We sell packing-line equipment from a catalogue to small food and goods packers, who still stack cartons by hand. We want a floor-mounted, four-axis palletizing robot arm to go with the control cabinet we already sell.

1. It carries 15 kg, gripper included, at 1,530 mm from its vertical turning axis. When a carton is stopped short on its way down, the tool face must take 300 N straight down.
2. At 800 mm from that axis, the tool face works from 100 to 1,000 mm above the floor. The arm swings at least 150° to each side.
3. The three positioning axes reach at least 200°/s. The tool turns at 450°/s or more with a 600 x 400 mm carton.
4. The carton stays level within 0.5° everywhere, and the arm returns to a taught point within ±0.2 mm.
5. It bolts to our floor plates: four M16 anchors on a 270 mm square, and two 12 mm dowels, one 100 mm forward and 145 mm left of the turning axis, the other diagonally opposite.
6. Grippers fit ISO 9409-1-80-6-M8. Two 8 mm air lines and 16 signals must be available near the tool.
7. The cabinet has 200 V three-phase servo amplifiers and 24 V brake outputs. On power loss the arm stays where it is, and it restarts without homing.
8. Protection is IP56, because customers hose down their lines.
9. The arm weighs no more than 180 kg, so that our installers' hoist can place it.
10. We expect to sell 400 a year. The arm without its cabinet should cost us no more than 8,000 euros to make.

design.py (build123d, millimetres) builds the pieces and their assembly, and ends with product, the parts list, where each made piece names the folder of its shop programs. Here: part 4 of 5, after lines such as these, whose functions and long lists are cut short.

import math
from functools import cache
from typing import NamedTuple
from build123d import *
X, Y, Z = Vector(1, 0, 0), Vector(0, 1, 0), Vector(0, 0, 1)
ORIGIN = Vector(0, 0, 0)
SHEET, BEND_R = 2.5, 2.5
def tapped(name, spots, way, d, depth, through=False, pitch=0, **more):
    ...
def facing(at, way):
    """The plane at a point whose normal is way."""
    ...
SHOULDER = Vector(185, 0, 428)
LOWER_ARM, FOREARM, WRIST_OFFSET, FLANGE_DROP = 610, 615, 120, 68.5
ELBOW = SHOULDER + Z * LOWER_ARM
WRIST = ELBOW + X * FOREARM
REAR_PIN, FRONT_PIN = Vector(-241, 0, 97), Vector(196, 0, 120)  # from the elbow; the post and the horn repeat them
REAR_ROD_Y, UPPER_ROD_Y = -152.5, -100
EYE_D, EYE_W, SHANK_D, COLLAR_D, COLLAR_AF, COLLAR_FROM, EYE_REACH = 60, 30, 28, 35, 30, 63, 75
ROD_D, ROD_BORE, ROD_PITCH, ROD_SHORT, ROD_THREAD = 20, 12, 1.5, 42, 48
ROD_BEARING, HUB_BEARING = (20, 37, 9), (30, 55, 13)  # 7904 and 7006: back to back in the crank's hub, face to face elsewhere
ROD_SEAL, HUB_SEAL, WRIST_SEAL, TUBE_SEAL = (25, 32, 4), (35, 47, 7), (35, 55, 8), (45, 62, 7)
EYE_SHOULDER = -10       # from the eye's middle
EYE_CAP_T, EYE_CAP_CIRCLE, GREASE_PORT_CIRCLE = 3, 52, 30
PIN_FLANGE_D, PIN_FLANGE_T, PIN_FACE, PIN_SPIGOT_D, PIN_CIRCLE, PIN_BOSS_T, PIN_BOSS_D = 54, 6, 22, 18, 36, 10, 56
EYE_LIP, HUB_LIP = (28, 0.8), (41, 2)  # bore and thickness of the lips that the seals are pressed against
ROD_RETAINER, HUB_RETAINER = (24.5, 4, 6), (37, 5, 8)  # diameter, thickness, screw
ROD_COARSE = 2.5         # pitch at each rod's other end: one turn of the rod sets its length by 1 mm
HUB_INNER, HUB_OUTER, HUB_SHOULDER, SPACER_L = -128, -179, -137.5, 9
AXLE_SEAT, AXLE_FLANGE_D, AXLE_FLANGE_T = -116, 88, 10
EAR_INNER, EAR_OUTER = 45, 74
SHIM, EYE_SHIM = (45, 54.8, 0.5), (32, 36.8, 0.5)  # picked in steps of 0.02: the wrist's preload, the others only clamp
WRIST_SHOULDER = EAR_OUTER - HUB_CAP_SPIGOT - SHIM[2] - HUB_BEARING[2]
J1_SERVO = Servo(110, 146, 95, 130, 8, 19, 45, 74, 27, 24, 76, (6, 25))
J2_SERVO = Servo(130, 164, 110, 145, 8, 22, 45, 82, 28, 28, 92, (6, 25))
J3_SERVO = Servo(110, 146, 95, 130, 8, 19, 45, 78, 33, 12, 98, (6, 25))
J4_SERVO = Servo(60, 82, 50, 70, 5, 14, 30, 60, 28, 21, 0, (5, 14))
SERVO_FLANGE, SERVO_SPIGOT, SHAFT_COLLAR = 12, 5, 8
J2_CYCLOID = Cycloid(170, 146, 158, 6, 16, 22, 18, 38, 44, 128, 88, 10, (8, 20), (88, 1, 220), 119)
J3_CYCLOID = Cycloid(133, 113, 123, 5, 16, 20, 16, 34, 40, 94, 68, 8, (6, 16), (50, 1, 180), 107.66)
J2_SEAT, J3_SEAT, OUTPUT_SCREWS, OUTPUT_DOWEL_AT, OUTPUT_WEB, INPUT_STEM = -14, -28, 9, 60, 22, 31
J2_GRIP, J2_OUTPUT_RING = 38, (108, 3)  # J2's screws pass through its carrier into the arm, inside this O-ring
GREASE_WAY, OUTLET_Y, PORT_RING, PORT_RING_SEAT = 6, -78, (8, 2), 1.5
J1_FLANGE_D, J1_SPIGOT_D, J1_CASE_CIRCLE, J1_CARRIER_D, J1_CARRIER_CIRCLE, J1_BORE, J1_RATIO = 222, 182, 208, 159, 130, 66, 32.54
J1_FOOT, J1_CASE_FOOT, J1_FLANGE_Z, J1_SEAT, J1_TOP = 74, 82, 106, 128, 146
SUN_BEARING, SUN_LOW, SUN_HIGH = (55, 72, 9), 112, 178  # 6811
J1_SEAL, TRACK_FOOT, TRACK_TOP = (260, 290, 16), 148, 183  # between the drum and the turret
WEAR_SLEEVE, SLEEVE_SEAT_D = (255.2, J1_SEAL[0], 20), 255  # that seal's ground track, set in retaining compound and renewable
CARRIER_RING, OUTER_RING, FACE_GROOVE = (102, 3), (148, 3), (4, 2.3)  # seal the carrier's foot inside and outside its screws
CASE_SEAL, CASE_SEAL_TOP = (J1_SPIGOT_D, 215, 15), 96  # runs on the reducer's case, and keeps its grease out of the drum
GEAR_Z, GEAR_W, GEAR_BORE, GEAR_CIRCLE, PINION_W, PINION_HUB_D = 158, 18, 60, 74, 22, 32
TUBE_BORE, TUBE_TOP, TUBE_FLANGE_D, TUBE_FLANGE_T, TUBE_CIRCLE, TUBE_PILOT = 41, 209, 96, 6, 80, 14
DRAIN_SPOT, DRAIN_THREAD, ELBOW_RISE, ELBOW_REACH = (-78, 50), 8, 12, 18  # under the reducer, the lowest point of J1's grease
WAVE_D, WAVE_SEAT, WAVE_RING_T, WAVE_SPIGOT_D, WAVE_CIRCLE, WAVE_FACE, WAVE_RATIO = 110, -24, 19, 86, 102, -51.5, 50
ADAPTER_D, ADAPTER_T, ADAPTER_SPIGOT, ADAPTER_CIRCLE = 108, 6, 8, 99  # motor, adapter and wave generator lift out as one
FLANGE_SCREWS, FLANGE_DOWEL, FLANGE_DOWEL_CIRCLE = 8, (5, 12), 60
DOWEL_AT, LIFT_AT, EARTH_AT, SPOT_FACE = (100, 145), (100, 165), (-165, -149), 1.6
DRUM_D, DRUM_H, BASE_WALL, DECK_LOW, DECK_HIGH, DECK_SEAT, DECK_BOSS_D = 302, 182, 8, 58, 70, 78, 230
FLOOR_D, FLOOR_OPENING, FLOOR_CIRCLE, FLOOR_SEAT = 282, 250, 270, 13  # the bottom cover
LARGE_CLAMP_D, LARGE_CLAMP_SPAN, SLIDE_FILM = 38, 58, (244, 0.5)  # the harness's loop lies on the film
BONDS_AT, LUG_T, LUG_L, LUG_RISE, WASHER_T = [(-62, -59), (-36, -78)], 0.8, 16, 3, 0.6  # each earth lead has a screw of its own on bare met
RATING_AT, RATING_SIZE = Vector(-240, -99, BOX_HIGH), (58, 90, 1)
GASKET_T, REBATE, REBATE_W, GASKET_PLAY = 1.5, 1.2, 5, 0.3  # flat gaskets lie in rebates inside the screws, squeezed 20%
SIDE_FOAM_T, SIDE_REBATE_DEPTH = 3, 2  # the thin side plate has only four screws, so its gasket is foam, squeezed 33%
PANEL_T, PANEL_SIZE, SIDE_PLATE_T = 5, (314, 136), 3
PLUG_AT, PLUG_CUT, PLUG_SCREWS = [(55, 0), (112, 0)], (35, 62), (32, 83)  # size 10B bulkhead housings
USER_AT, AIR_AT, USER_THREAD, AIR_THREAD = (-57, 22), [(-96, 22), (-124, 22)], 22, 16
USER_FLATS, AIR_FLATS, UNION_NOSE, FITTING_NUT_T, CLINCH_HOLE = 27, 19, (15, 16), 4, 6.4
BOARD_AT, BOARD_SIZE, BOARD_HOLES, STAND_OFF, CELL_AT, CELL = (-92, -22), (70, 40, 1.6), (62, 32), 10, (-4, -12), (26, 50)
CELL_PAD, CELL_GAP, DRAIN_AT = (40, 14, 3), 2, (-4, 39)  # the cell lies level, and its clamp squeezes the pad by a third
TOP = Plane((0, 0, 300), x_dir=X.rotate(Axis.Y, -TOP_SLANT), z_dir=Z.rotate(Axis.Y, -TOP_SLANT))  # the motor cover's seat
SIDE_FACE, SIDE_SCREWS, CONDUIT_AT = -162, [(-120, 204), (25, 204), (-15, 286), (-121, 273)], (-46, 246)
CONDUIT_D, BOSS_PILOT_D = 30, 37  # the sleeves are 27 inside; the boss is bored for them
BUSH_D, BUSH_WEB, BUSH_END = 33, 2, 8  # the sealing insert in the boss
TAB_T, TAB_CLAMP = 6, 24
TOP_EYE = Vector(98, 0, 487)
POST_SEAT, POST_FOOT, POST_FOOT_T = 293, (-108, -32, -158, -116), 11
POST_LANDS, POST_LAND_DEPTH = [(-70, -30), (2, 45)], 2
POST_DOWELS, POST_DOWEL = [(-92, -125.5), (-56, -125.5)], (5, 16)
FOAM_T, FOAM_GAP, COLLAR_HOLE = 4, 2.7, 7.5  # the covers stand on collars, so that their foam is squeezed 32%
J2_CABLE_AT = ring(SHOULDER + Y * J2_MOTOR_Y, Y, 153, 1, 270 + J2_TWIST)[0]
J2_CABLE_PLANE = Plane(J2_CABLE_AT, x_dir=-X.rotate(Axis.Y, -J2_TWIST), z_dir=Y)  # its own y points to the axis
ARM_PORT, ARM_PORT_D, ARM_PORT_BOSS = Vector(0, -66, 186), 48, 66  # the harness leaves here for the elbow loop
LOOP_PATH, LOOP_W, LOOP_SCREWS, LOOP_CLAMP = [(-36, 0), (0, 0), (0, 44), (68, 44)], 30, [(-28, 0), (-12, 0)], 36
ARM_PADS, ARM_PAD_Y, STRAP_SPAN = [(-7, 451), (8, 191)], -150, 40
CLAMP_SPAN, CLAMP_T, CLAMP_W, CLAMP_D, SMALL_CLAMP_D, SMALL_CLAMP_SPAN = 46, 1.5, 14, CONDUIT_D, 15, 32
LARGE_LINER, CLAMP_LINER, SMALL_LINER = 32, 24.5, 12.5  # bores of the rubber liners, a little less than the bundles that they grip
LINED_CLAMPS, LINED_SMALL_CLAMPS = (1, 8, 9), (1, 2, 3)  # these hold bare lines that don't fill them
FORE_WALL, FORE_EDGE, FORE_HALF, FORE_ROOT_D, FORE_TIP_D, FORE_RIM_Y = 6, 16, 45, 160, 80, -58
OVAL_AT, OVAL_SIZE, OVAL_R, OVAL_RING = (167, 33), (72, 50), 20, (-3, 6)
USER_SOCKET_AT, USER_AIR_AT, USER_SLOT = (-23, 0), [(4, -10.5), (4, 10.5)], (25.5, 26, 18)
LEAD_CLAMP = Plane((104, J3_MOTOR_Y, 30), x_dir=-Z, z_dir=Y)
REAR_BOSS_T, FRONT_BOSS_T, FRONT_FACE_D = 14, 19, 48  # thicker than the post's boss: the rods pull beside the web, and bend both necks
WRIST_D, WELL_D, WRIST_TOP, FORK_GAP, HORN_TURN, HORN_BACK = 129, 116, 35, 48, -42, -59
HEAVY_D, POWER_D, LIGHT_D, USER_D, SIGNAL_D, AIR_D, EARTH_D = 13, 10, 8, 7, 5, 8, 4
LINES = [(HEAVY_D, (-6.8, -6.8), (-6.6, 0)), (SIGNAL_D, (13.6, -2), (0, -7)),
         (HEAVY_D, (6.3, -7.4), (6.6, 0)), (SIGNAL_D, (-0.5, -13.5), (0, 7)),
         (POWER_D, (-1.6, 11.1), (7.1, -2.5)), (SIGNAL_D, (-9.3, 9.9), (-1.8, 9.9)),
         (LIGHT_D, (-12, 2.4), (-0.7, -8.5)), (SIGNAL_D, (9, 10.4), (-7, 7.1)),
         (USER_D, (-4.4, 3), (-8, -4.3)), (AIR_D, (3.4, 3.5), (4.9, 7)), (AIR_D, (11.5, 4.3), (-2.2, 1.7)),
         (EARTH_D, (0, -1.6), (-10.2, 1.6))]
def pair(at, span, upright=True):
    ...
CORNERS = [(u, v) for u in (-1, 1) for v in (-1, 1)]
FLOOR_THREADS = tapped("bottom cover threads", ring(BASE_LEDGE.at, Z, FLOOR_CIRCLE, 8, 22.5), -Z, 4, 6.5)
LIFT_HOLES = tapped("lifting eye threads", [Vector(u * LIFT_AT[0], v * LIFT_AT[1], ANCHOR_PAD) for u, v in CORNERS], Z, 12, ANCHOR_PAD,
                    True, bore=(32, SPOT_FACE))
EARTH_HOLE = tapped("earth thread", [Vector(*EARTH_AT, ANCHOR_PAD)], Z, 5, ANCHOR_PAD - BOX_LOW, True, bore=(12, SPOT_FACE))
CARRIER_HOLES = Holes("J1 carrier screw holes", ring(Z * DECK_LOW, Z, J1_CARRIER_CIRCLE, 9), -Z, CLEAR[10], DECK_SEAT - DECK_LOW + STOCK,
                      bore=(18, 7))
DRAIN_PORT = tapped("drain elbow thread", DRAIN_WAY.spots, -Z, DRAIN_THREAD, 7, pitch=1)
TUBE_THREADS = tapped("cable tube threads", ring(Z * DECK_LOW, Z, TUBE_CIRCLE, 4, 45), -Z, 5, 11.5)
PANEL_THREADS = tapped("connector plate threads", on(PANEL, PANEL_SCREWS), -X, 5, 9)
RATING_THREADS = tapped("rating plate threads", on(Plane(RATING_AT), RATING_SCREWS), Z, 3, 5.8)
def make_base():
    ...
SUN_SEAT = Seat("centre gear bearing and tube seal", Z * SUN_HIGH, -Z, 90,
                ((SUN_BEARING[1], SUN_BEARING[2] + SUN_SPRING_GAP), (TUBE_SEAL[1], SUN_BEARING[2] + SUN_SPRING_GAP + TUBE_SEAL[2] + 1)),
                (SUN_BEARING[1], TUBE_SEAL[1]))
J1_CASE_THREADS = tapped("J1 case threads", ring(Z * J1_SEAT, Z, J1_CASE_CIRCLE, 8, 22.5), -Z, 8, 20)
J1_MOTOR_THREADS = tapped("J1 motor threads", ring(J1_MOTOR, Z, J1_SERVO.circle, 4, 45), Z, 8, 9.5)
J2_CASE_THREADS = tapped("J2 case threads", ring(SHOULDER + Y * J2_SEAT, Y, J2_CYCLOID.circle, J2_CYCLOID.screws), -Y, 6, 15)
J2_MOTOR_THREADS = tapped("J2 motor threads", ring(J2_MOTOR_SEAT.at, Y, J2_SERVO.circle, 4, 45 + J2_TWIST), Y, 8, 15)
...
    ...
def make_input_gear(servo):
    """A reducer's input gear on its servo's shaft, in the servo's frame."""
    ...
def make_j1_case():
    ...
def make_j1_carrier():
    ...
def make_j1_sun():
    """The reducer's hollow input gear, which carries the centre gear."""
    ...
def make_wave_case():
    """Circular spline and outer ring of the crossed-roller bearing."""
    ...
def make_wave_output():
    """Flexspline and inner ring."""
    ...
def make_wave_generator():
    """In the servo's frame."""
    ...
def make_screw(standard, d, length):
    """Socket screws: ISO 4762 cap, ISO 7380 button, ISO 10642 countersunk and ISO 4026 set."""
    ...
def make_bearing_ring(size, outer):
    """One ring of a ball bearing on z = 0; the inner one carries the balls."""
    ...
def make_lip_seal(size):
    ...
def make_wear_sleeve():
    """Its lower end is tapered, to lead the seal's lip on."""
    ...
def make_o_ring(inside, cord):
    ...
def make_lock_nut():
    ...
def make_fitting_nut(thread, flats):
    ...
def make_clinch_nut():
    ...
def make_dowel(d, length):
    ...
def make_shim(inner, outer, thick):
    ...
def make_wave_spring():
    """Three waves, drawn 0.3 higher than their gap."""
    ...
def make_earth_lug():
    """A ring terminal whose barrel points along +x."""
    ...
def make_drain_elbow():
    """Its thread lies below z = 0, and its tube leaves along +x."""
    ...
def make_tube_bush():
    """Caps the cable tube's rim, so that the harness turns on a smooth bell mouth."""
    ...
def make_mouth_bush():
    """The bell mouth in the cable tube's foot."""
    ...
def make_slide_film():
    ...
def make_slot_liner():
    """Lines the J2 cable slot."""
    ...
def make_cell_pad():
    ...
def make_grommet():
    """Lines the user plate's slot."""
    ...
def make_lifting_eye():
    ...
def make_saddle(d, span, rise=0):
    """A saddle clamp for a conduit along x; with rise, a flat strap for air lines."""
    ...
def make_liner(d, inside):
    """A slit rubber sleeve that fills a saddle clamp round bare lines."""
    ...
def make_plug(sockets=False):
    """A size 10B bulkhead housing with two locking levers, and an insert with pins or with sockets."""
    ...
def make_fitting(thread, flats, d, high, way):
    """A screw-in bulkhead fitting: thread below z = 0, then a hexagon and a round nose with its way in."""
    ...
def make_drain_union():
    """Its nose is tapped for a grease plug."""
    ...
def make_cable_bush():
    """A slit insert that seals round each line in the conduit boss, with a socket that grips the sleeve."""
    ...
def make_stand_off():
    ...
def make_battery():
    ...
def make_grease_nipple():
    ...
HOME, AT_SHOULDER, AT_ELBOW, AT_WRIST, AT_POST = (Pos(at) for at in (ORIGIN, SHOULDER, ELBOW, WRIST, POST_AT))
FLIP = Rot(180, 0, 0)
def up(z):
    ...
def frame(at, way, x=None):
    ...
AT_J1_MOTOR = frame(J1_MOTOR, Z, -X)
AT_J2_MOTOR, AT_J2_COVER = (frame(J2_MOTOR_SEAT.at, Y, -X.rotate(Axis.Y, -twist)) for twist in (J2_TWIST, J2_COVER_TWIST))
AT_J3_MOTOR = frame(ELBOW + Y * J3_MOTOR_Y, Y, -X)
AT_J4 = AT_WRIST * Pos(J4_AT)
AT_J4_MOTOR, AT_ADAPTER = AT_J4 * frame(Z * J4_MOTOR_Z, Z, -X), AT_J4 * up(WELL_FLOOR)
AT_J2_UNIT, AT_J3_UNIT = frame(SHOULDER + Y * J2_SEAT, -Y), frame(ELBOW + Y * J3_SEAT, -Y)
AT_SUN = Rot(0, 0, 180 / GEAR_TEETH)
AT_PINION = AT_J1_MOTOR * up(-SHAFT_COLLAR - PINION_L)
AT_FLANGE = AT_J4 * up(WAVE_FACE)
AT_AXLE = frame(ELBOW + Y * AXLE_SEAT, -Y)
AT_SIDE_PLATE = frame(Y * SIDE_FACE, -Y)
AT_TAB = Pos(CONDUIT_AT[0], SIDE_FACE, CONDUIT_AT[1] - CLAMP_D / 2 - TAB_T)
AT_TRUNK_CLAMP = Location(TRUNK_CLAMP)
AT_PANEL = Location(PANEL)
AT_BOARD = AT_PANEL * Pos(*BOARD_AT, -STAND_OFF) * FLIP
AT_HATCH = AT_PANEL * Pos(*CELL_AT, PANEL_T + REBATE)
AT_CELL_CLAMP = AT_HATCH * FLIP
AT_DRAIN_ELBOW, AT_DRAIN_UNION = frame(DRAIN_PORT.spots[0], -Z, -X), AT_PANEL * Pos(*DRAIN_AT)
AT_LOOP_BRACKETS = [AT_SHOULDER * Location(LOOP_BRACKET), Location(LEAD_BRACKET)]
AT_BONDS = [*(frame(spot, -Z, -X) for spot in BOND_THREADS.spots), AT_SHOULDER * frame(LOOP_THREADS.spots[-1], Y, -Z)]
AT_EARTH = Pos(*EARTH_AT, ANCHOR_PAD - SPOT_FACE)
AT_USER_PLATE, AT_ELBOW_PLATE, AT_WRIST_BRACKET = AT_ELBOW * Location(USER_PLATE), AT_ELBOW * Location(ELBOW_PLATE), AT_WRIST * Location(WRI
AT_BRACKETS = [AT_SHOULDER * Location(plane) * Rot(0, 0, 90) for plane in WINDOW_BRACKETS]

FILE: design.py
AT_CLAMPS = [*(at * Location(plane) for at in AT_BRACKETS for plane in BRACKET_CLAMPS),
             *(AT_ELBOW_PLATE * Location(plane) for plane in ELBOW_CLAMP_PLANES), *(at * Location(LOOP_CLAMPS[0]) for at in AT_LOOP_BRACKETS),
             AT_TAB * Pos(0, TAB_CLAMP, TAB_T) * Rot(0, 0, 90)]
AT_SMALL_CLAMPS = [*(AT_USER_PLATE * Location(plane) for plane in USER_CLAMPS), AT_WRIST_BRACKET * Location(WRIST_CLAMPS[0]),
                   AT_ELBOW * Location(LEAD_CLAMP)]
AT_STRAPS = [AT_SHOULDER * frame((x, ARM_PAD_Y, z), -Y, Z) for x, z in ARM_PADS]
AT_SOCKETS = [(AT_PANEL * Pos(*USER_AT), PANEL_T), (AT_USER_PLATE * Pos(*USER_SOCKET_AT) * Rot(0, 0, 90), SHEET)]
AT_UNIONS = [*((AT_PANEL * Pos(*at), PANEL_T) for at in AIR_AT), *((AT_USER_PLATE * Pos(*at), SHEET) for at in USER_AIR_AT)]

# the rod eyes on the post, the crank's rear arm, its front arm and the horn
AT_EYES = [frame(POST_AT + Y * REAR_ROD_Y, -Y, Z), frame(ELBOW + REAR_PIN + Y * REAR_ROD_Y, Y, -Z),
           frame(ELBOW + FRONT_PIN + Y * UPPER_ROD_Y, Y, X), frame(WRIST + FRONT_PIN + Y * UPPER_ROD_Y, -Y, -X)]
ALONG_ROD = Rot(0, 90, 0)
AT_LOCK_NUTS = [at * ALONG_ROD * up(EYE_REACH) * Rot(0, 0, 90) for at in AT_EYES]
EYES = ["Rod eye-1", "Coarse eye-1", "Rod eye-2", "Coarse eye-2"]
LOCK_NUTS = ["Lock nut-1", "Coarse nut-1", "Lock nut-2", "Coarse nut-2"]
AT_ROD_BEARINGS = [at * up(EYE_SHOULDER + k * ROD_BEARING[2]) for at in AT_EYES for k in (0, 1)]
AT_EARS = [frame(WRIST, way, Z) for way in (-Y, Y)]
AT_HUB_BEARINGS = [AT_AXLE * up(AXLE_SHOULDER), AT_AXLE * up(AXLE_SHOULDER + HUB_BEARING[2] + SPACER_L),
                   *(at * up(WRIST_SHOULDER) for at in AT_EARS)]
AT_HUB_CAPS = [AT_AXLE * up(AXLE_SEAT - HUB_OUTER), *(at * up(EAR_OUTER) for at in AT_EARS)]
AT_SMALL_RETAINERS = [*(at * up(BEARINGS_END) for at in AT_EYES), AT_PINION * FLIP]
AT_LARGE_RETAINERS = [at * up(HUB_BEARING[2]) for at in AT_HUB_BEARINGS[1:]]
AT_GREASE_PLUGS = [*(frame(spot, Z) for spot in J1_GREASE.spots), frame(J2_GREASE.spots[0] - Z, Z),
                   *(at * frame(port.spots[0] - port.way * 0.5, port.way)
                     for at, port in ((AT_SHOULDER, OUTLETS[1]), (AT_ELBOW, J3_INLET), (AT_SHOULDER, OUTLETS[0]))),
                   AT_DRAIN_UNION * up(PANEL_T + UNION_NOSE[1])]


def over(holes, lift=0, *places):
    """Where the screws of a hole pattern bear, lift above its face, on a piece at each of the places."""
    return [place * frame(spot + holes.way * lift, holes.way) for place in places or (HOME,) for spot in holes.spots]


def clamp_screws(places, span):
    return [at * Pos(u, v, CLAMP_T) for at in places for u, v in pair((0, 0), span)]


AT_CLINCHED = clamp_screws(AT_CLAMPS[:8], CLAMP_SPAN) + clamp_screws(AT_SMALL_CLAMPS[:3], SMALL_CLAMP_SPAN)
BLUE, BLACK, STEEL = "#0b57e3 paint", "#1b1b1d paint", "zinc steel"
CAP, BUTTON, COUNTERSUNK, GRUB = "ISO4762", "ISO7380", "ISO10642", "ISO4026"
# Name: standard, diameter, length, finish, places. All but the earth and bonding screws go in with thread-locker, which also
# seals the tapped holes of the connector plate and its hatch.
SCREWS = {
    "Rating plate screw": (BUTTON, 3, 6, BLUE, over(RATING_THREADS, RATING_SIZE[2])),
    "Bottom cover screw": (BUTTON, 4, 8, STEEL, over(FLOOR_THREADS, SHEET)),
    "Earth screw": (CAP, 5, 8, STEEL, [AT_EARTH * up(WASHER_T)]),
    "Bonding screw": (CAP, 5, 10, STEEL, [at * up(WASHER_T + LUG_T) for at in AT_BONDS]),
    "Connector plate screw": (CAP, 5, 12, STEEL, over(PANEL_THREADS, PANEL_T)),
    "Plug screw": (CAP, 4, 8, STEEL, over(PANEL_TAPPINGS[0], 4, AT_PANEL)),
    "Hatch screw": (CAP, 4, 12, STEEL, over(HATCH_HOLES, 0, AT_HATCH)),
    "Board screw": (CAP, 3, 6, STEEL, [AT_BOARD * Pos(u, v, BOARD_SIZE[2]) for u, v in BOARD_SPOTS]),
    "J1 carrier screw": (CAP, 10, 30, None, over(CARRIER_HOLES, -CARRIER_HOLES.bore[1])),
    "Cable tube screw": (COUNTERSUNK, 5, 16, None, over(TUBE_THREADS, TUBE_FLANGE_T)),
    "J1 case screw": (CAP, 8, 40, None, over(J1_CASE_THREADS, J1_SEAT - J1_FLANGE_Z)),
    "Centre gear screw": (CAP, 5, 20, None, over(GEAR_HOLES, -GEAR_HOLES.bore[1], AT_SUN * up(GEAR_Z))),
    "J1 motor screw": (CAP, 8, 20, None, over(J1_MOTOR_THREADS, SERVO_FLANGE)),
    "J2 motor screw": (CAP, 8, 25, None, over(J2_MOTOR_THREADS, SERVO_FLANGE)),
    "J3 motor screw": (CAP, 8, 30, None, over(J3_MOTOR_THREADS, SERVO_FLANGE, AT_ELBOW)),
    "J4 motor screw": (CAP, 5, 20, None, over(J4_MOTOR_THREADS, SERVO_FLANGE, AT_ADAPTER)),
    "Adapter screw": (CAP, 5, 16, STEEL, over(ADAPTER_THREADS, ADAPTER_T, AT_WRIST)),
    "J2 case screw": (CAP, 6, 35, None, over(J2_CASE_THREADS, J2_CYCLOID.thick)),
    "J3 case screw": (CAP, 5, 30, None, over(J3_CASE_THREADS, J3_CYCLOID.thick, AT_ELBOW)),
    "J4 case screw": (CAP, 4, 30, None, over(WAVE_THREADS, WAVE_RING_T, AT_WRIST)),
    "J2 output screw": (CAP, 10, 60, None, over(J2_OUTPUT_THREADS, J2_GRIP, AT_SHOULDER)),
    "J3 output screw": (CAP, 8, 65, BLUE, over(AXLE_HOLES, -AXLE_HOLES.bore[1], AT_AXLE)),
    "Flange screw": (CAP, 6, 16, None, over(FLANGE_HOLES, -FLANGE_HOLES.bore[1], AT_FLANGE)),
    "Input gear screw": (CAP, 6, 45, None, over(shaft_thread(J2_SERVO), INPUT_STEM, AT_J2_MOTOR, AT_J3_MOTOR)),
    "Wave generator screw": (CAP, 5, 16, None, over(shaft_thread(J4_SERVO), 4, AT_J4_MOTOR)),
    "J1 cover screw": (CAP, 4, 12, None, over(J1_COVER_THREADS, J1_COVER_HOLES.depth)),
    "J2 cover screw": (CAP, 4, 12, None, over(J2_COVER_THREADS, J2_COVER_HOLES.depth)),
    "Side plate screw": (COUNTERSUNK, 4, 12, BLUE, over(SIDE_THREADS, SIDE_PLATE_T)),
    "Post screw": (BUTTON, 6, 20, BLUE, over(POST_THREADS, POST_FOOT_T - POST_LAND_DEPTH)),
    "Pin screw": (CAP, 4, 16, BLUE, [at * FLIP for at in over(PIN_THREADS, -PIN_FLANGE_T - PIN_BOSS_T, AT_EYES[0])]),
    "Rear pin screw": (CAP, 4, 20, BLUE, [at * FLIP for at in over(PIN_THREADS, -PIN_FLANGE_T - REAR_BOSS_T, AT_EYES[1])]),
    "Front pin screw": (CAP, 4, 25, BLUE, [at * FLIP for at in over(PIN_THREADS, -PIN_FLANGE_T - FRONT_BOSS_T, AT_EYES[2])]),
    "Horn pin screw": (CAP, 4, 25, BLUE, [at * FLIP for at in over(PIN_THREADS, -PIN_FLANGE_T + HORN_FACE - HORN_BACK, AT_EYES[3])]),
    "Eye cap screw": (CAP, 3, 10, BLUE, over(EYE_CAP_THREADS, EYE_CAP_T, *AT_EYES)),
    "Grease port screw": (CAP, 3, 4, BLUE, over(GREASE_PORTS, EYE_W / 2, *AT_EYES)),
    "Hub cap screw": (CAP, 4, 16, BLUE, over(HUB_CAP_HOLES, 0, *AT_HUB_CAPS)),
    "Small retainer screw": (COUNTERSUNK, 6, 16, None, [at * up(ROD_RETAINER[1]) for at in AT_SMALL_RETAINERS]),
    "Large retainer screw": (COUNTERSUNK, 8, 20, None, [at * up(HUB_RETAINER[1]) for at in AT_LARGE_RETAINERS]),
    "Loop bracket screw": (CAP, 5, 10, STEEL, [at * Pos(u, v, SHEET) for at in AT_LOOP_BRACKETS for u, v in LOOP_SCREWS]),
    "Window bracket screw": (CAP, 5, 10, None, over(BRACKET_THREADS, SHEET, AT_SHOULDER)),
    "Elbow plate screw": (CAP, 5, 12, STEEL, over(ELBOW_PLATE_THREADS, SHEET, AT_ELBOW)),
    "User plate screw": (CAP, 4, 10, STEEL, over(USER_PLATE_THREADS, SHEET, AT_ELBOW)),
    "Wrist bracket screw": (CAP, 5, 10, STEEL, over(WRIST_BRACKET_THREADS, SHEET, AT_WRIST)),
    "Clamp screw": (CAP, 5, 6, STEEL, AT_CLINCHED + clamp_screws([AT_CELL_CLAMP], CLAMP_SPAN)),
    "Long clamp screw": (CAP, 5, 8, STEEL, [*clamp_screws(AT_SMALL_CLAMPS[3:], SMALL_CLAMP_SPAN), *clamp_screws(AT_CLAMPS[8:], CLAMP_SPAN),
                                            *clamp_screws([AT_TRUNK_CLAMP], LARGE_CLAMP_SPAN)]),
    "Strap screw": (CAP, 5, 10, BLUE, clamp_screws(AT_STRAPS, STRAP_SPAN)),
}


def each(places, piece):
    return [at * piece for at in places]


def screws(name):
    *size, _, places = SCREWS[name]
    return each(places, make_screw(*size))


def copies(name, *numbers):
    """Names of copies: those numbered, or all the screws of a set."""
    return [f"{name}-{k}" for k in numbers or range(1, len(SCREWS[name][4]) + 1 if name in SCREWS else 2)]


def share(name, k, count):
    """The k-th lot of count copies, from 0."""
    return copies(name, *range(k * count + 1, (k + 1) * count + 1))


def named(*names):
    return [copy for name in names for copy in copies(name)]


def threads(*patterns):
    return [{"male": False, "d": h.d, "pitch": h.pitch, "from": list(spot), "to": list(spot - h.way * h.depth)} for h in patterns
            for spot in h.spots]


def stud(d, pitch, length):
    return [{"male": True, "d": d, "pitch": pitch, "from": [0, 0, 0], "to": [0, 0, -length]}]


def nut_thread(d):
    return threads(tapped("thread", [Z * FITTING_NUT_T], Z, d, FITTING_NUT_T, pitch=1))


def made(name, material, finish, *patterns, **more):
    return {name: {"folder": name.lower().replace(" ", "_"), "material": material, "finish": finish,
                   **({"threads": threads(*patterns)} if patterns else {}), **more}}


def bought(name, what, finish, grams, material="steel", **more):
    return {name: {"bought": what, "finish": finish, "material": material, "grams": grams, **more}}


def servo_pieces(axis, servo, rating, grams):
    hold = {J2_SERVO: "8 N m ", J3_SERVO: "4 N m "}.get(servo, "")  # twice the static load
    sealed = 66 if servo in (J3_SERVO, J4_SERVO) else 65  # these two have no cover
    what = f"AC servo motor {servo.frame} frame {rating} 200 V 3000 rpm (5000 at most) with 24 V {hold}brake and 17-bit absolute encoder"
    what += f", IP{sealed} with shaft oil seal and plugs on" + ", keyed 6-pole 45 A power plug" * (servo in (J1_SERVO, J2_SERVO))
    return {**bought(f"{axis} stator", what, BLACK, grams[0]),
            **bought(f"{axis} rotor", what, "steel", grams[1], threads=threads(shaft_thread(servo))),
            **bought(f"{axis} brake", what, BLACK, grams[2]), **bought(f"{axis} encoder", what, BLACK, grams[3], "aluminium")}


def bearing_pieces(name, what, grams):
    return {**bought(f"{name} inner ring", what, "steel", grams / 2), **bought(f"{name} outer ring", what, "steel", grams / 2)}


# ---------------------------------------------------------------- order of assembly
INTO_TOP_WINDOW = Vector(0, -0.8, 0.6)
LINERS = {f"{clamp}-{n}": f"{liner}-{k}"
          for clamp, liner, lined in (("Large clamp", "Large liner", (1,)), ("Clamp", "Clamp liner", LINED_CLAMPS),
                                      ("Small clamp", "Small liner", LINED_SMALL_CLAMPS)) for k, n in enumerate(lined, 1)}


def put(names, way=None, travel=60, **more):
    return {"put": [names] if isinstance(names, str) else names,
            **({"from": [round(v, 4) for v in way], "travel": travel} if way else {}), **more}


def group(name, *steps):
    return {"group": name, "steps": list(steps)}


def axis_of(place):
    return Plane(place).z_dir


def bearing(name, k):
    return copies(f"{name} inner ring", k) + copies(f"{name} outer ring", k)


def servo_steps(axis, place, key):
    """A servo with its key laid in."""
    return [put(named(*(f"{axis} {part}" for part in ("stator", "rotor", "brake", "encoder")))), put(key, Plane(place).x_dir, 15)]


def eye_steps(k):
    """One rod eye with its bearings, seal, pin and cap."""
    n, way = k + 1, axis_of(AT_EYES[k])
    return group(f"eye {n}", put(EYES[k]), put(f"Rod seal-{n}", way, 35), put(bearing("Rod bearing", 2 * n - 1), way, 30),
                 put(bearing("Rod bearing", 2 * n), way, 30),
                 put(f"Rod pin-{n}", -way, 30), put(f"Small retainer-{n}", way, 15), put(f"Small retainer screw-{n}", way, 25),
                 put(f"Eye shim-{n}", way, 15), put(f"Eye cap-{n}", way, 15),
                 put(share("Eye cap screw", k, 6) + share("Grease port screw", k, 2), way, 15))


def rod_steps(name, k):
    ends = [(n, -Plane(AT_EYES[n - 1]).x_dir) for n in (k + 1, k + 2)]
    return group(name.lower(), put(f"{name}-1"), *(put(LOCK_NUTS[n - 1], way, 50) for n, way in ends),
                 *(put(f"@eye {n}", way, 40) for n, way in ends))


def clamp_steps(piece, n, place, lot, screw="Clamp screw", way=None):
    """A clamp, over its liner if it has one, and its two screws."""
    laid = [copy for copy in (LINERS.get(f"{piece}-{n}"), f"{piece}-{n}") if copy]
    return [*(put(copy, way or axis_of(place), 30) for copy in laid), put(share(screw, lot, 2), axis_of(place), 15)]


def bracket_steps(copy, lots, *more):
    """A bracket with its pairs of clinch nuts pressed in from behind."""
    nuts = [put(share("Clinch nut", lot, 2), -axis_of(AT_CLINCHED[2 * lot]), 5) for lot in lots]
    return group(copy.lower(), put(copy), *nuts, *more)


def bond_steps(k):
    way = axis_of(AT_BONDS[k])
    return [put(f"{name}-{k + 1}", way, 15) for name in ("Earth washer", "Earth lug", "Bonding screw")]


def ear_steps(k):
    """A stepped mandrel sets the seal's depth; the bearing is packed with grease for life."""
    way = axis_of(AT_EARS[k])
    return [put(f"Wrist seal-{k + 1}", way, 35), put(bearing("Pivot bearing", k + 3), way, 25), put(f"Large retainer-{k + 2}", way, 15),
            put(f"Large retainer screw-{k + 2}", way, 25),
            put(f"Shim-{k + 1}", way, 15), put(f"Hub cap-{k + 2}", way, 15), put(share("Hub cap screw", k + 1, 6), way, 20)]


# ---------------------------------------------------------------- harness
def point(place, at=(0, 0, 0)):
    return Plane(place).from_local_coords(at)


def in_clamp(body, place, d, sense=1):
    return body, point(place, (0, 0, d / 2)), Plane(place).x_dir * sense


def bent(body, corners, radius):
    """A route along straight lines, whose inner corners are rounded to radius, or to a fourth number of their own."""
    points, route = [Vector(*corner[:3]) for corner in corners], []
    for before, at, after, corner in zip(points, points[1:], points[2:], corners[1:]):
        u, v, r = (at - before).normalized(), (after - at).normalized(), corner[3] if len(corner) > 3 else radius
        half = math.radians(u.get_angle(v)) / 2
        run, rise = r * math.tan(half), r / math.cos(half) - r
        route += [(body, at - u * run, u), (body, at + (v - u).normalized() * rise, (u + v).normalized()), (body, at + v * run, v)]
    return [b for a, b in zip([(body, points[0]), *route], route) if (b[1] - a[1]).length > 6]


def strand(route, place):
    """One line of a bundle: the route's points, each moved aside to its place, which turns with the route."""
    out, last = [], Vector(route[0][2]).normalized()
    aside = facing(ORIGIN, last).from_local_coords(place)
    for body, at, way in route:
        way = Vector(way).normalized()
        if last.cross(way).length > 1e-6:
            aside = aside.rotate(Axis(ORIGIN, last.cross(way)), last.get_angle(way))
        out.append((body, Vector(at) + aside, way))
        last = way
    return out


def cable(d, route, finish="black rubber"):
    return {"d": d, "finish": finish, "through": [[body, [round(v, 1) for v in Vector(at)], [round(v, 3) for v in Vector(way).normalized()]]
                                                  for body, at, way in route]}


def socket_end(body, place, servo, k, side):
    """Where a lead enters a servo's power (0) or encoder (1) socket, from the side given in the servo's frame."""
    (u, z), (wide, out, long) = socket_spots(servo)[k]
    mouth = Vector(u + side.X * wide / 2, -servo.frame / 2 + (side.Y - 1) * out / 2, z + side.Z * long / 2)
    return body, point(place, mouth), point(place, -side) - point(place)


# From the trunk clamp the lines lie loose in a C under the deck, in a braided sleeve that isn't drawn, and rise through the tube to
# the turret's clamps. J1's 170 degrees each way spread over 600 mm: 285 a metre, in cables rated for 360
J1_LOOP = [in_clamp("base", AT_TRUNK_CLAMP, LARGE_CLAMP_D),
           *bent("base", [(-86, -7, 39), (-47, 10, 32), (25, 102, 35), (101, 102, 40), (101, 0, 31), (-4, 0, 31, 47), (-4, 0, 200)], 51),
           ("turret", (-2, 0, TUBE_TOP - 14), Z)]
ON_THE_TURRET = [in_clamp("turret", AT_CLAMPS[7], CLAMP_D, -1)]
TO_TURRET_MOTOR = [("turret", (118, 48, 250), (0.12, 1, -0.25)), ("turret", (76, 107, 225), (-1, 0.23, -0.23))]
TO_SHOULDER_MOTOR = [("turret", point(Location(J2_CABLE_PLANE), at), point(Location(J2_CABLE_PLANE), way) - J2_CABLE_AT)
                     for at, way in (((0, -50, -43), Y), ((0, -15, -29), Y + Z), ((0, 0, 10), Z))]
TO_SIDE_BOX = [("turret", (-6, -50, 248), -Y), in_clamp("turret", AT_CLAMPS[8], CLAMP_D, -1)]
SHOULDER_LOOP = [*(("turret", point(AT_SIDE_PLATE, (*CONDUIT_AT, SIDE_PLATE_T + z)), -Y) for z in (BUSH_WEB + 2, 21)),
                 ("turret", (30, -302, 258), (0.9, -0.4, 0.2)), ("lower arm", (210, -231, 404), (0.25, 1.2, 1)),
                 in_clamp("lower arm", AT_CLAMPS[1], CLAMP_D, -1)]
THROUGH_THE_ARM = [in_clamp("lower arm", AT_CLAMPS[0], CLAMP_D, -1), ("lower arm", SHOULDER + ARM_PORT + Vector(0, -8, 2), (-0.2, 0.8, 0.55))]
# The elbow loop is 725 long between its clamps; J3 at -75 degrees takes 686 of that, with bends of three diameters
ELBOW_LOOP = [in_clamp("lower arm", AT_CLAMPS[6], CLAMP_D), ("lower arm", (10, 125, 805), (-0.25, 1, 0.5)),
              ("lower arm", (-30, 175, 1050), (0.1, -0.7, 0.9)), *(in_clamp("forearm", AT_CLAMPS[k], CLAMP_D) for k in (5, 4))]
TO_ELBOW_MOTOR = [in_clamp("forearm", AT_SMALL_CLAMPS[3], SMALL_CLAMP_D), ("forearm", (286, 70, 1005), (-0.3, 0.45, -0.84))]
INTO_FOREARM = [("forearm", (305, 88, 1105), (0.8, 0, -0.6)), ("forearm", (354, 42, 1071), (0.55, -0.83, -0.1)),
                ("forearm", (425, 5, 1070), X)]
TO_WRIST = [("forearm", (528, 0, 1069), X), ("forearm", point(AT_USER_PLATE, (USER_SLOT[0], 0, 1)), (0.55, 0.83, 0)),
            *(in_clamp("forearm", at, SMALL_CLAMP_D) for at in AT_SMALL_CLAMPS[:2]), ("forearm", (785, 122, 1012), X),
            in_clamp("wrist", AT_SMALL_CLAMPS[2], SMALL_CLAMP_D, -1), ("wrist", (918, 92, 1073), (0.3, -0.7, 0.7))]
UP_THE_ARM = TO_SIDE_BOX + SHOULDER_LOOP + THROUGH_THE_ARM


def service_loop(at, corners, radius):
    """From a fitting on the rear plate round the rear box, so that the plate can be drawn 100 mm off with its lines on."""
    start = point(AT_PANEL, (*at, -13))
    return [("base", start, X), *bent("base", [tuple(start), *corners], radius)]


POWER_LOOP = service_loop(PLUG_AT[0], [(-201, 55, 86, 51), (-214, -6, 138), (-220, -66, 129), (-194, -71, 54, 54), (-86, -2, 32)], 47)
ENCODER_LOOP = service_loop(PLUG_AT[1], [(-182, 112, 86), (-182, 60, 136), (-182, -8, 136), (-182, -8, 50), (-86, -7, 50)], 24)
USER_LOOPS = [service_loop(at, [(-233, at[0], 64), (-233, y, 138), (-177, y, 138), (-177, y, z), (-120, -30, z)], 28)
              for at, y, z in zip((USER_AT, *AIR_AT), (-86, -95, -104), (52, 43, 34))]


def lug_end(body, k, sense):
    """Where an earth lead leaves its ring terminal, or with sense -1 enters it."""
    return [(body, point(AT_BONDS[k], (LUG_L, 0, WASHER_T + LUG_RISE)), Plane(AT_BONDS[k]).x_dir * sense)]


def line(k, start, route, end, finish="black rubber"):
    """The k-th of LINES, which runs up the J1 tube and on along a route."""
    d, in_trunk, beyond = LINES[k]
    return cable(d, start + strand(J1_LOOP, in_trunk) + strand(route, beyond) + end, finish)


def harness():
    power = [strand(POWER_LOOP, at) for at in ((-6.6, 0), (6.6, 0), (0, 9.6), (0, -8.4), (7, -9))]
    signal = [strand(ENCODER_LOOP, (2.6 * u, 2.6 * v)) for u, v in CORNERS]
    to_user = lambda at: [("forearm", point(AT_USER_PLATE, (*at, -12)), Y)]
    to_elbow = UP_THE_ARM + ELBOW_LOOP
    to_forearm = to_elbow + INTO_FOREARM
    return [
        *(line(k, start, ON_THE_TURRET, strand(TO_TURRET_MOTOR, (0, aside)) + [socket_end("turret", AT_J1_MOTOR, J1_SERVO, k, -X)])
          for k, (start, aside) in enumerate(((power[0], 0), (signal[0], -10)))),
        *(line(2 + k, start, ON_THE_TURRET, strand(TO_SHOULDER_MOTOR, (aside, 0)) + [socket_end("turret", AT_J2_MOTOR, J2_SERVO, k, -Z)])
          for k, (start, aside) in enumerate(((power[1], 0), (signal[1], -11)))),
        *(line(4 + k, start, to_elbow, strand(TO_ELBOW_MOTOR, (aside, 0)) + [socket_end("forearm", AT_J3_MOTOR, J3_SERVO, k, -X)])
          for k, (start, aside) in enumerate(((power[2], 2.5), (signal[2], -5)))),
        *(line(6 + k, start, to_forearm, strand(TO_WRIST, (0, aside)) + [socket_end("wrist", AT_J4_MOTOR, J4_SERVO, k, -Y)])
          for k, (start, aside) in enumerate(((power[3], -2.7), (signal[3], 4)))),
        line(8, USER_LOOPS[0], to_forearm, to_user(USER_SOCKET_AT)),
        *(line(9 + k, USER_LOOPS[k + 1], to_forearm, to_user(at), "black plastic") for k, at in enumerate(USER_AIR_AT)),
        line(11, lug_end("base", 0, 1) + [("base", (-112, -38, 48), Y)], UP_THE_ARM,
             [("lower arm", SHOULDER + ARM_PORT + Vector(-7, 4, 31), Z)] + lug_end("lower arm", 2, -1), "green plastic"),
        cable(EARTH_D, power[4] + [("base", (-105, -70, 52), X)] + lug_end("base", 1, -1), "green plastic"),
        # The cell's lead is long enough to lay the hatch beside its window
        cable(3, [("base", point(AT_CELL_CLAMP, (-CELL[1] / 2, 0, CELL_GAP + CELL[0] / 2)), -Y),
                  *bent("base", [(-265, -29, 98), (-265, -41, 98), (-238, -41, 98), (-240, 20, 70), (-240, 20, 104), (-242, -110, 99),
                                 (-256, -110, 99)], 11), ("base", point(AT_BOARD, (-18, -9, 7)), -X)]),
        cable(SIGNAL_D, [("base", point(AT_BOARD, (0, 11, 8)), X), ("base", (-231, -67, 121), Y), ("base", (-234, 86, 116), Y),
                         ("base", point(AT_PANEL, (PLUG_AT[1][0], -26, -13)), -X)]),
        cable(AIR_D, [*service_loop(DRAIN_AT, [(-233, DRAIN_AT[0], 47), (-233, 114, 34), (-177, 114, 34), (-177, 50, 40), (-96, 50, 46)], 28),
                      ("base", point(AT_DRAIN_ELBOW, (ELBOW_REACH, 0, ELBOW_RISE)), X)], "white plastic"),
        cable(CONDUIT_D, SHOULDER_LOOP), cable(CONDUIT_D, ELBOW_LOOP),
    ]


if __name__ == "__main__":
    assembly = Compound(children=[
        HOME * make_base(),  # Base-1

        *each([*(Pos(spot - Z * SPOT_FACE) * Rot(0, 0, 90) for spot in LIFT_HOLES.spots), Pos(TOP_EYE)], make_lifting_eye()),  # Lifting eye
        Pos(RATING_AT) * make_rating_plate(),  # Rating plate-1
        up(FLOOR_SEAT + REBATE) * FLIP * make_bottom_gasket(),  # Bottom gasket-1
        up(FLOOR_SEAT) * FLIP * make_bottom_cover(),  # Bottom cover-1
        up(FLOOR_SEAT) * make_slide_film(),  # Slide film-1
        AT_TRUNK_CLAMP * make_saddle(LARGE_CLAMP_D, LARGE_CLAMP_SPAN),  # Large clamp-1
        AT_TRUNK_CLAMP * make_liner(LARGE_CLAMP_D, LARGE_LINER),  # Large liner-1
        AT_PANEL * up(-REBATE) * make_gasket(),  # Gasket-1
        AT_PANEL * make_connector_plate(),  # Connector plate-1
        AT_PANEL * Pos(*PLUG_AT[0], PANEL_T) * make_plug(),  # Plug-1
        AT_PANEL * Pos(*PLUG_AT[1], PANEL_T) * make_plug(sockets=True),  # Encoder plug-1
        *each([at * up(thick) for at, thick in AT_SOCKETS], make_fitting(USER_THREAD, USER_FLATS, 26, 20, 19)),  # User socket
        *each([at * FLIP for at, _ in AT_SOCKETS], make_fitting_nut(USER_THREAD, USER_FLATS)),  # Socket nut
        *each([at * up(thick) for at, thick in AT_UNIONS], make_fitting(AIR_THREAD, AIR_FLATS, *UNION_NOSE, AIR_D)),  # Air union
        AT_DRAIN_UNION * up(PANEL_T) * make_drain_union(),  # Drain union-1
        *each([*(at * FLIP for at, _ in AT_UNIONS), AT_DRAIN_UNION * FLIP], make_fitting_nut(AIR_THREAD, AIR_FLATS)),  # Union nut
        *each([AT_BOARD * Pos(u, v, -STAND_OFF) for u, v in BOARD_SPOTS], make_stand_off()),  # Stand-off
        AT_BOARD * make_battery_board(),  # Battery board-1
        AT_HATCH * up(-REBATE) * make_hatch_gasket(),  # Hatch gasket-1
        AT_HATCH * make_battery_hatch(),  # Battery hatch-1
        AT_CELL_CLAMP * make_cell_pad(),  # Cell pad-1
        AT_CELL_CLAMP * up(CELL_GAP + CELL[0] / 2) * ALONG_ROD * make_battery(),  # Battery-1
        AT_CELL_CLAMP * make_saddle(CELL[0], CLAMP_SPAN, CELL_GAP + CELL[0]),  # Cell clamp-1
        *each([*AT_BONDS, AT_EARTH], make_shim(5.3, 10, WASHER_T)),  # Earth washer
        *each([at * up(WASHER_T) for at in AT_BONDS], make_earth_lug()),  # Earth lug
        up(DRUM_H) * FLIP * make_lip_seal(J1_SEAL),  # J1 seal-1
        up(CASE_SEAL_TOP) * FLIP * make_lip_seal(CASE_SEAL),  # Case seal-1
        up(J1_FOOT - FACE_GROOVE[1] / 2) * make_o_ring(*CARRIER_RING),  # Carrier O-ring-1
        up(J1_FOOT - FACE_GROOVE[1] / 2) * make_o_ring(*OUTER_RING),  # Outer O-ring-1
        AT_DRAIN_ELBOW * make_drain_elbow(),  # Drain elbow-1
        up(TUBE_TOP) * make_tube_bush(),  # Tube bush-1
        up(DECK_LOW - TUBE_FLANGE_T) * make_mouth_bush(),  # Mouth bush-1
        up(DECK_LOW) * make_cable_tube(),  # Cable tube-1
        up(DECK_LOW + TUBE_PILOT / 2) * make_o_ring(J1_BORE - 4, 2),  # Tube O-ring-1
        HOME * make_j1_carrier(),  # J1 reducer carrier-1
        HOME * make_j1_case(),  # J1 reducer case-1
        AT_SUN * make_j1_sun(),  # J1 reducer input-1
        up(J1_SEAT + 7) * make_o_ring(J1_SPIGOT_D - 4, 2),  # J1 O-ring-1
        *each([up(SUN_LOW), up(SUN_HIGH)], make_bearing_ring(SUN_BEARING, False)),  # Gear bearing inner ring
        *each([up(SUN_LOW), up(SUN_HIGH)], make_bearing_ring(SUN_BEARING, True)),  # Gear bearing outer ring
        up(SUN_HIGH + SUN_BEARING[2] - 0.3) * make_wave_spring(),  # Wave spring-1
        AT_SUN * up(GEAR_Z) * make_centre_gear(),  # Centre gear-1
        up(SUN_HIGH + SUN_SEAT.steps[1][1]) * FLIP * make_lip_seal(TUBE_SEAL),  # Tube seal-1
        HOME * make_turret(),  # Turret-1
        up(TRACK_TOP - WEAR_SLEEVE[2]) * make_wear_sleeve(),  # Wear sleeve-1
        AT_J1_MOTOR * make_stator(J1_SERVO),  # J1 stator-1
        AT_J1_MOTOR * make_rotor(J1_SERVO),  # J1 rotor-1
        AT_J1_MOTOR * make_brake(J1_SERVO),  # J1 brake-1
        AT_J1_MOTOR * make_encoder(J1_SERVO),  # J1 encoder-1
        AT_PINION * make_pinion(),  # Pinion-1
        AT_J2_MOTOR * make_stator(J2_SERVO),  # J2 stator-1
        AT_J2_MOTOR * make_rotor(J2_SERVO),  # J2 rotor-1
        AT_J2_MOTOR * make_brake(J2_SERVO),  # J2 brake-1
        AT_J2_MOTOR * make_encoder(J2_SERVO),  # J2 encoder-1
        AT_J2_MOTOR * make_input_gear(J2_SERVO),  # J2 reducer input-1
        AT_J2_UNIT * make_cycloid_case(J2_CYCLOID),  # J2 reducer case-1
        AT_J2_UNIT * make_cycloid_carrier(J2_CYCLOID),  # J2 reducer carrier-1
        AT_J2_UNIT * up(-6) * make_o_ring(J2_CYCLOID.spigot - 4, 2),  # J2 O-ring-1
        AT_J2_MOTOR * up(-2.2) * make_o_ring(J2_SERVO.spigot - 3, 1.5),  # J2 motor O-ring-1
        *each([AT_J1_MOTOR * up(-2.2), AT_J3_MOTOR * up(-2.2)], make_o_ring(J1_SERVO.spigot - 3, 1.5)),  # Motor O-ring
        *each([AT_J1_MOTOR, AT_J2_MOTOR * Pos((J2_SERVO.shaft - J1_SERVO.shaft) / 2, 0, 0), AT_J3_MOTOR], key_shape(J1_SERVO)),  # Key
        *each(AT_GREASE_PLUGS, make_screw(GRUB, 10, 8)),  # Grease plug
        Location(TOP) * make_j1_gasket(),  # J1 gasket-1
        Location(TOP) * up(FOAM_GAP) * make_j1_cover(),  # J1 cover-1
        Location(J2_CABLE_PLANE) * make_slot_liner(),  # Slot liner-1
        AT_J2_COVER * make_j2_gasket(),  # J2 gasket-1
        AT_J2_COVER * up(FOAM_GAP) * Rot(0, 0, 45) * make_j2_cover(),  # J2 cover-1
        AT_SIDE_PLATE * Pos(*CONDUIT_AT, -SIDE_REBATE_DEPTH) * make_side_gasket(),  # Side gasket-1
        AT_TAB * make_clamp_tab(),  # Clamp tab-1
        AT_SIDE_PLATE * make_side_plate(),  # Side plate-1
        AT_SIDE_PLATE * Pos(*CONDUIT_AT, SIDE_PLATE_T) * make_conduit_boss(),  # Conduit boss-1
        AT_SIDE_PLATE * Pos(*CONDUIT_AT, SIDE_PLATE_T) * make_cable_bush(),  # Cable bush-1
        AT_POST * make_post(),  # Post-1
        *each(over(POST_SEAT_DOWELS, -POST_DOWEL[1] / 2), make_dowel(*POST_DOWEL)),  # Post dowel
        *each(over(output_dowel(J2_CYCLOID), -J2_CYCLOID.dowel[1] / 2, AT_J2_UNIT), make_dowel(*J2_CYCLOID.dowel)),  # J2 dowel
        *each(over(output_dowel(J3_CYCLOID), -J3_CYCLOID.dowel[1] / 2, AT_J3_UNIT), make_dowel(*J3_CYCLOID.dowel)),  # J3 dowel
        *each([at * up(-CLAMP_T - SHEET) * FLIP for at in AT_CLINCHED], make_clinch_nut()),  # Clinch nut
        AT_SHOULDER * make_lower_arm(),  # Lower arm-1
        AT_SHOULDER * frame(CAP_SEAT.at, -Y) * make_shoulder_cap(),  # Shoulder cap-1
        AT_J2_UNIT * up(J2_CYCLOID.length + FACE_GROOVE[1] / 2) * make_o_ring(*J2_OUTPUT_RING),  # Output O-ring-1
        over(J3_OUTLET_WAY, -PORT_RING_SEAT / 2, AT_SHOULDER)[0] * make_o_ring(*PORT_RING),  # Outlet O-ring-1
        *each(AT_BRACKETS, make_window_bracket()),  # Window bracket
        *each(AT_LOOP_BRACKETS, make_loop_bracket()),  # Loop bracket
        *each(AT_CLAMPS, make_saddle(CLAMP_D, CLAMP_SPAN)),  # Clamp
        *each(AT_SMALL_CLAMPS, make_saddle(SMALL_CLAMP_D, SMALL_CLAMP_SPAN)),  # Small clamp
        *each([AT_CLAMPS[n - 1] for n in LINED_CLAMPS], make_liner(CLAMP_D, CLAMP_LINER)),  # Clamp liner
        *each([AT_SMALL_CLAMPS[n - 1] for n in LINED_SMALL_CLAMPS], make_liner(SMALL_CLAMP_D, SMALL_LINER)),  # Small liner
        *each(AT_STRAPS, make_saddle(22, STRAP_SPAN, AIR_D)),  # Strap
        AT_AXLE * make_crank_axle(),  # Crank axle-1
        AT_ELBOW * make_forearm(),  # Forearm-1
        AT_J3_UNIT * make_cycloid_case(J3_CYCLOID),  # J3 reducer case-1
        AT_J3_UNIT * make_cycloid_carrier(J3_CYCLOID),  # J3 reducer carrier-1
        AT_J3_UNIT * up(-6) * make_o_ring(J3_CYCLOID.spigot - 4, 2),  # J3 O-ring-1
        AT_J3_MOTOR * make_stator(J3_SERVO),  # J3 stator-1
        AT_J3_MOTOR * make_rotor(J3_SERVO),  # J3 rotor-1
        AT_J3_MOTOR * make_brake(J3_SERVO),  # J3 brake-1
        AT_J3_MOTOR * make_encoder(J3_SERVO),  # J3 encoder-1
        AT_J3_MOTOR * make_input_gear(J3_SERVO),  # J3 reducer input-1
        AT_ELBOW_PLATE * make_elbow_plate(),  # Elbow plate-1
        AT_ELBOW * frame((OVAL_AT[0], FORE_HALF, OVAL_AT[1]), Y) * make_oval_ring(),  # Oval ring-1
        AT_USER_PLATE * make_user_plate(),  # User plate-1
        AT_USER_PLATE * make_grommet(),  # Grommet-1
        *each([AT_HUB_BEARINGS[k] * up(HUB_BEARING[2]) for k in (2, 3, 1)], make_shim(*SHIM)),  # Shim
        AT_EARS[0] * make_wrist_shaft(),  # Wrist shaft-1
        AT_EARS[1] * make_wrist_sleeve(),  # Wrist sleeve-1
        AT_WRIST * make_wrist_housing(),  # Wrist housing-1
        *each([at * up(EAR_INNER + 0.5) for at in AT_EARS], make_lip_seal(WRIST_SEAL)),  # Wrist seal
        AT_WRIST_BRACKET * make_wrist_bracket(),  # Wrist bracket-1
        AT_ADAPTER * make_motor_adapter(),  # Motor adapter-1
        AT_J4_MOTOR * make_stator(J4_SERVO),  # J4 stator-1
        AT_J4_MOTOR * make_rotor(J4_SERVO),  # J4 rotor-1
        AT_J4_MOTOR * make_brake(J4_SERVO),  # J4 brake-1
        AT_J4_MOTOR * make_encoder(J4_SERVO),  # J4 encoder-1
        AT_J4_MOTOR * key_shape(J4_SERVO),  # J4 key-1
        AT_J4_MOTOR * make_wave_generator(),  # Wave generator-1
        AT_J4 * make_wave_case(),  # Circular spline-1
        AT_J4 * make_wave_output(),  # Flexspline-1
        *each([AT_J4 * up(WAVE_SEAT + 4), AT_ADAPTER * up(-ADAPTER_SPIGOT / 2)], make_o_ring(WAVE_SPIGOT_D - 3, 1.5)),  # J4 O-ring
        AT_FLANGE * make_tool_flange(),  # Tool flange-1
        AT_FLANGE * Pos(FLANGE_DOWEL_AT) * up(-FLANGE_DOWEL[1] / 2) * make_dowel(*FLANGE_DOWEL),  # Flange dowel-1
        AT_ELBOW * make_crank(),  # Crank-1
        AT_AXLE * up(AXLE_SEAT - HUB_INNER + HUB_LIP[1] + HUB_SEAL[2]) * FLIP * make_lip_seal(HUB_SEAL),  # Hub seal-1
        AT_HUB_BEARINGS[0] * up(HUB_BEARING[2]) * make_inner_spacer(),  # Inner spacer-1
        AT_HUB_BEARINGS[0] * up(HUB_BEARING[2]) * make_outer_spacer(),  # Outer spacer-1
        AT_ELBOW * over(NIPPLE_THREAD)[0] * make_grease_nipple(),  # Grease nipple-1
        *each(AT_HUB_BEARINGS, make_bearing_ring(HUB_BEARING, False)),  # Pivot bearing inner ring
        *each(AT_HUB_BEARINGS, make_bearing_ring(HUB_BEARING, True)),  # Pivot bearing outer ring
        *each(AT_LARGE_RETAINERS, make_large_retainer()),  # Large retainer
        *each(AT_HUB_CAPS, make_hub_cap()),  # Hub cap
        AT_EYES[0] * ALONG_ROD * up(ROD_SHORT) * make_rear_rod(),  # Rear rod-1
        AT_EYES[2] * ALONG_ROD * up(ROD_SHORT) * make_upper_rod(),  # Upper rod-1
        *each(AT_EYES[::2], make_rod_eye()),  # Rod eye
        *each(AT_EYES[1::2], make_coarse_eye()),  # Coarse eye
        *each(AT_LOCK_NUTS[::2], make_lock_nut()),  # Lock nut
        *each(AT_LOCK_NUTS[1::2], make_lock_nut()),  # Coarse nut
        *each(AT_EYES, make_rod_pin()),  # Rod pin
        *each([at * up(EYE_LIP[1] - EYE_W / 2) for at in AT_EYES], make_lip_seal(ROD_SEAL)),  # Rod seal
        *each(AT_ROD_BEARINGS, make_bearing_ring(ROD_BEARING, False)),  # Rod bearing inner ring
        *each(AT_ROD_BEARINGS, make_bearing_ring(ROD_BEARING, True)),  # Rod bearing outer ring
        *each(AT_SMALL_RETAINERS, make_small_retainer()),  # Small retainer
        *each([at * up(BEARINGS_END) for at in AT_EYES], make_shim(*EYE_SHIM)),  # Eye shim
        *each([at * up(EYE_W / 2) for at in AT_EYES], make_eye_cap()),  # Eye cap
        *screws("Rating plate screw"),  # Rating plate screw
        *screws("Bottom cover screw"),  # Bottom cover screw
        *screws("Earth screw"),  # Earth screw
        *screws("Bonding screw"),  # Bonding screw
        *screws("Connector plate screw"),  # Connector plate screw
        *screws("Plug screw"),  # Plug screw
        *screws("Hatch screw"),  # Hatch screw
        *screws("Board screw"),  # Board screw
        *screws("J1 carrier screw"),  # J1 carrier screw
        *screws("Cable tube screw"),  # Cable tube screw
        *screws("J1 case screw"),  # J1 case screw
        *screws("Centre gear screw"),  # Centre gear screw
        *screws("J1 motor screw"),  # J1 motor screw
        *screws("J2 motor screw"),  # J2 motor screw
        *screws("J3 motor screw"),  # J3 motor screw
        *screws("J4 motor screw"),  # J4 motor screw
        *screws("Adapter screw"),  # Adapter screw
        *screws("J2 case screw"),  # J2 case screw
        *screws("J3 case screw"),  # J3 case screw
        *screws("J4 case screw"),  # J4 case screw
        *screws("J2 output screw"),  # J2 output screw
        *screws("J3 output screw"),  # J3 output screw
        *screws("Flange screw"),  # Flange screw
        *screws("Input gear screw"),  # Input gear screw
        *screws("Wave generator screw"),  # Wave generator screw
        *screws("J1 cover screw"),  # J1 cover screw
        *screws("J2 cover screw"),  # J2 cover screw
        *screws("Side plate screw"),  # Side plate screw
        *screws("Post screw"),  # Post screw
        *screws("Pin screw"),  # Pin screw
        *screws("Rear pin screw"),  # Rear pin screw
        *screws("Front pin screw"),  # Front pin screw
        *screws("Horn pin screw"),  # Horn pin screw
        *screws("Eye cap screw"),  # Eye cap screw
        *screws("Grease port screw"),  # Grease port screw
        *screws("Hub cap screw"),  # Hub cap screw
        *screws("Small retainer screw"),  # Small retainer screw
        *screws("Large retainer screw"),  # Large retainer screw
        *screws("Loop bracket screw"),  # Loop bracket screw
        *screws("Window bracket screw"),  # Window bracket screw
        *screws("Elbow plate screw"),  # Elbow plate screw
        *screws("User plate screw"),  # User plate screw
        *screws("Wrist bracket screw"),  # Wrist bracket screw
        *screws("Clamp screw"),  # Clamp screw
        *screws("Long clamp screw"),  # Long clamp screw
        *screws("Strap screw"),  # Strap screw
    ])

    CAST_ALLOY = "aluminium A356"
    IRON, ALLOY, MILD = "ductile iron", "aluminium 6061-T6", "mild steel S235"
    SHAFT_STEEL, GEAR_STEEL = "alloy steel 42CrMo4", "case-hardening steel 16MnCr5"
    J1_UNIT = "hollow cycloidal reducer RV-50C 32.54:1 490 N m, main bearings for 1300 N m of overturning moment"
    J2_UNIT = "cycloidal reducer, 170 mm case, through-bolt output, 119:1 500 N m"
    J3_UNIT = "cycloidal reducer RV-25N 107.66:1 245 N m"
    J4_UNIT = "strain wave reducer size 25 50:1 51 N m with crossed-roller bearing"
    rod_threads = lambda centres: [{"male": True, "d": ROD_D, "pitch": pitch, "from": [0, 0, z], "to": [0, 0, z + s * ROD_THREAD]}
                                   for z, s, pitch in ((0, 1, ROD_PITCH), (centres - 2 * ROD_SHORT, -1, ROD_COARSE))]
    pin_set = lambda k: [f"Rod pin-{k + 1}", f"Small retainer-{k + 1}", f"Small retainer screw-{k + 1}",
                         *share("Rod bearing inner ring", k, 2),
                         *copies(("Pin screw", "Rear pin screw", "Front pin screw", "Horn pin screw")[k])]
    eye_set = lambda k: [EYES[k], LOCK_NUTS[k], f"Rod seal-{k + 1}", f"Eye shim-{k + 1}", f"Eye cap-{k + 1}",
                         *share("Rod bearing outer ring", k, 2), *share("Eye cap screw", k, 6), *share("Grease port screw", k, 2)]
    fixed = lambda axis: named(*(f"{axis} {part}" for part in ("stator", "brake", "encoder", "motor screw")))
    clinched = [sheet for sheet, pairs in (("Window bracket-1", 2), ("Window bracket-2", 2), ("Elbow plate-1", 2), ("Loop bracket-1", 1),
                                           ("Loop bracket-2", 1), ("User plate-1", 2), ("Wrist bracket-1", 1)) for _ in range(2 * pairs)]
    clamp_sets = lambda *lots: [copy for lot in lots for name in ("Clamp screw", "Clinch nut") for copy in share(name, lot, 2)]
    hinge = lambda name, on_body, moves, at, axis, **more: {"name": name, "type": "hinge", "on": on_body, "moves": moves, "at": list(at),
                                                            "axis": list(axis), **more}

    product = {
        "name": "CRP RP15-15 four-axis palletizing robot",
        "yearly": 400,
        "pieces": {
            **made("Base", IRON, BLUE, LIFT_HOLES, EARTH_HOLE, TUBE_THREADS, PANEL_THREADS, RATING_THREADS, DRAIN_PORT),
            **made("Turret", IRON, BLUE, J1_GREASE, J2_GREASE), **made("Post", IRON, BLUE), **made("Lower arm", CAST_ALLOY, BLUE, *OUTLETS),
            **made("Forearm", CAST_ALLOY, BLUE, J3_INLET), **made("Wrist housing", CAST_ALLOY, BLUE), **made("Crank", CAST_ALLOY, BLUE),
            **made("Rod eye", "steel C45", BLUE, EYE_ROD_THREAD), **made("Coarse eye", "steel C45", BLUE, EYE_COARSE_THREAD),
            **made("Rear rod", "steel C45", BLUE, threads=rod_threads(LOWER_ARM)),
            **made("Upper rod", "steel C45", BLUE, threads=rod_threads(FOREARM)),
            **made("Rod pin", SHAFT_STEEL, BLUE), **made("Crank axle", SHAFT_STEEL, BLUE),
            **made("Wrist shaft", SHAFT_STEEL, "blackened steel"), **made("Wrist sleeve", SHAFT_STEEL, "blackened steel"),
            **made("Eye cap", ALLOY, BLUE), **made("Hub cap", ALLOY, BLUE), **made("Shoulder cap", ALLOY, BLUE),
            **made("Small retainer", "steel C45", "blackened steel"), **made("Large retainer", "steel C45", "blackened steel"),
            **made("Inner spacer", "steel C45", "blackened steel"), **made("Outer spacer", "steel C45", "blackened steel"),
            **made("Tool flange", "steel C45", "blackened steel"), **made("Cable tube", "steel C45", "blackened steel"),

            **made("Motor adapter", ALLOY, "aluminium"), **made("Battery hatch", MILD, STEEL, CELL_THREADS),
            **made("Hatch gasket", "rubber NBR", "black rubber"),
            **made("Centre gear", GEAR_STEEL, "steel"), **made("Pinion", GEAR_STEEL, "steel"),
            **made("J1 cover", "ABS", "#1b1b1d plastic"), **made("J2 cover", "ABS", "#1b1b1d plastic"),
            **made("Side plate", MILD, BLUE), **made("Conduit boss", MILD, BLUE), **made("Connector plate", MILD, STEEL, *PANEL_TAPPINGS),
            **made("Rating plate", "aluminium 5052-H32", BLUE), **made("Gasket", "rubber NBR", "black rubber"),
            **made("Oval ring", "rubber NBR", "black rubber"),
            **made("Window bracket", "steel DC01", BLACK), **made("User plate", "steel DC01", BLACK),
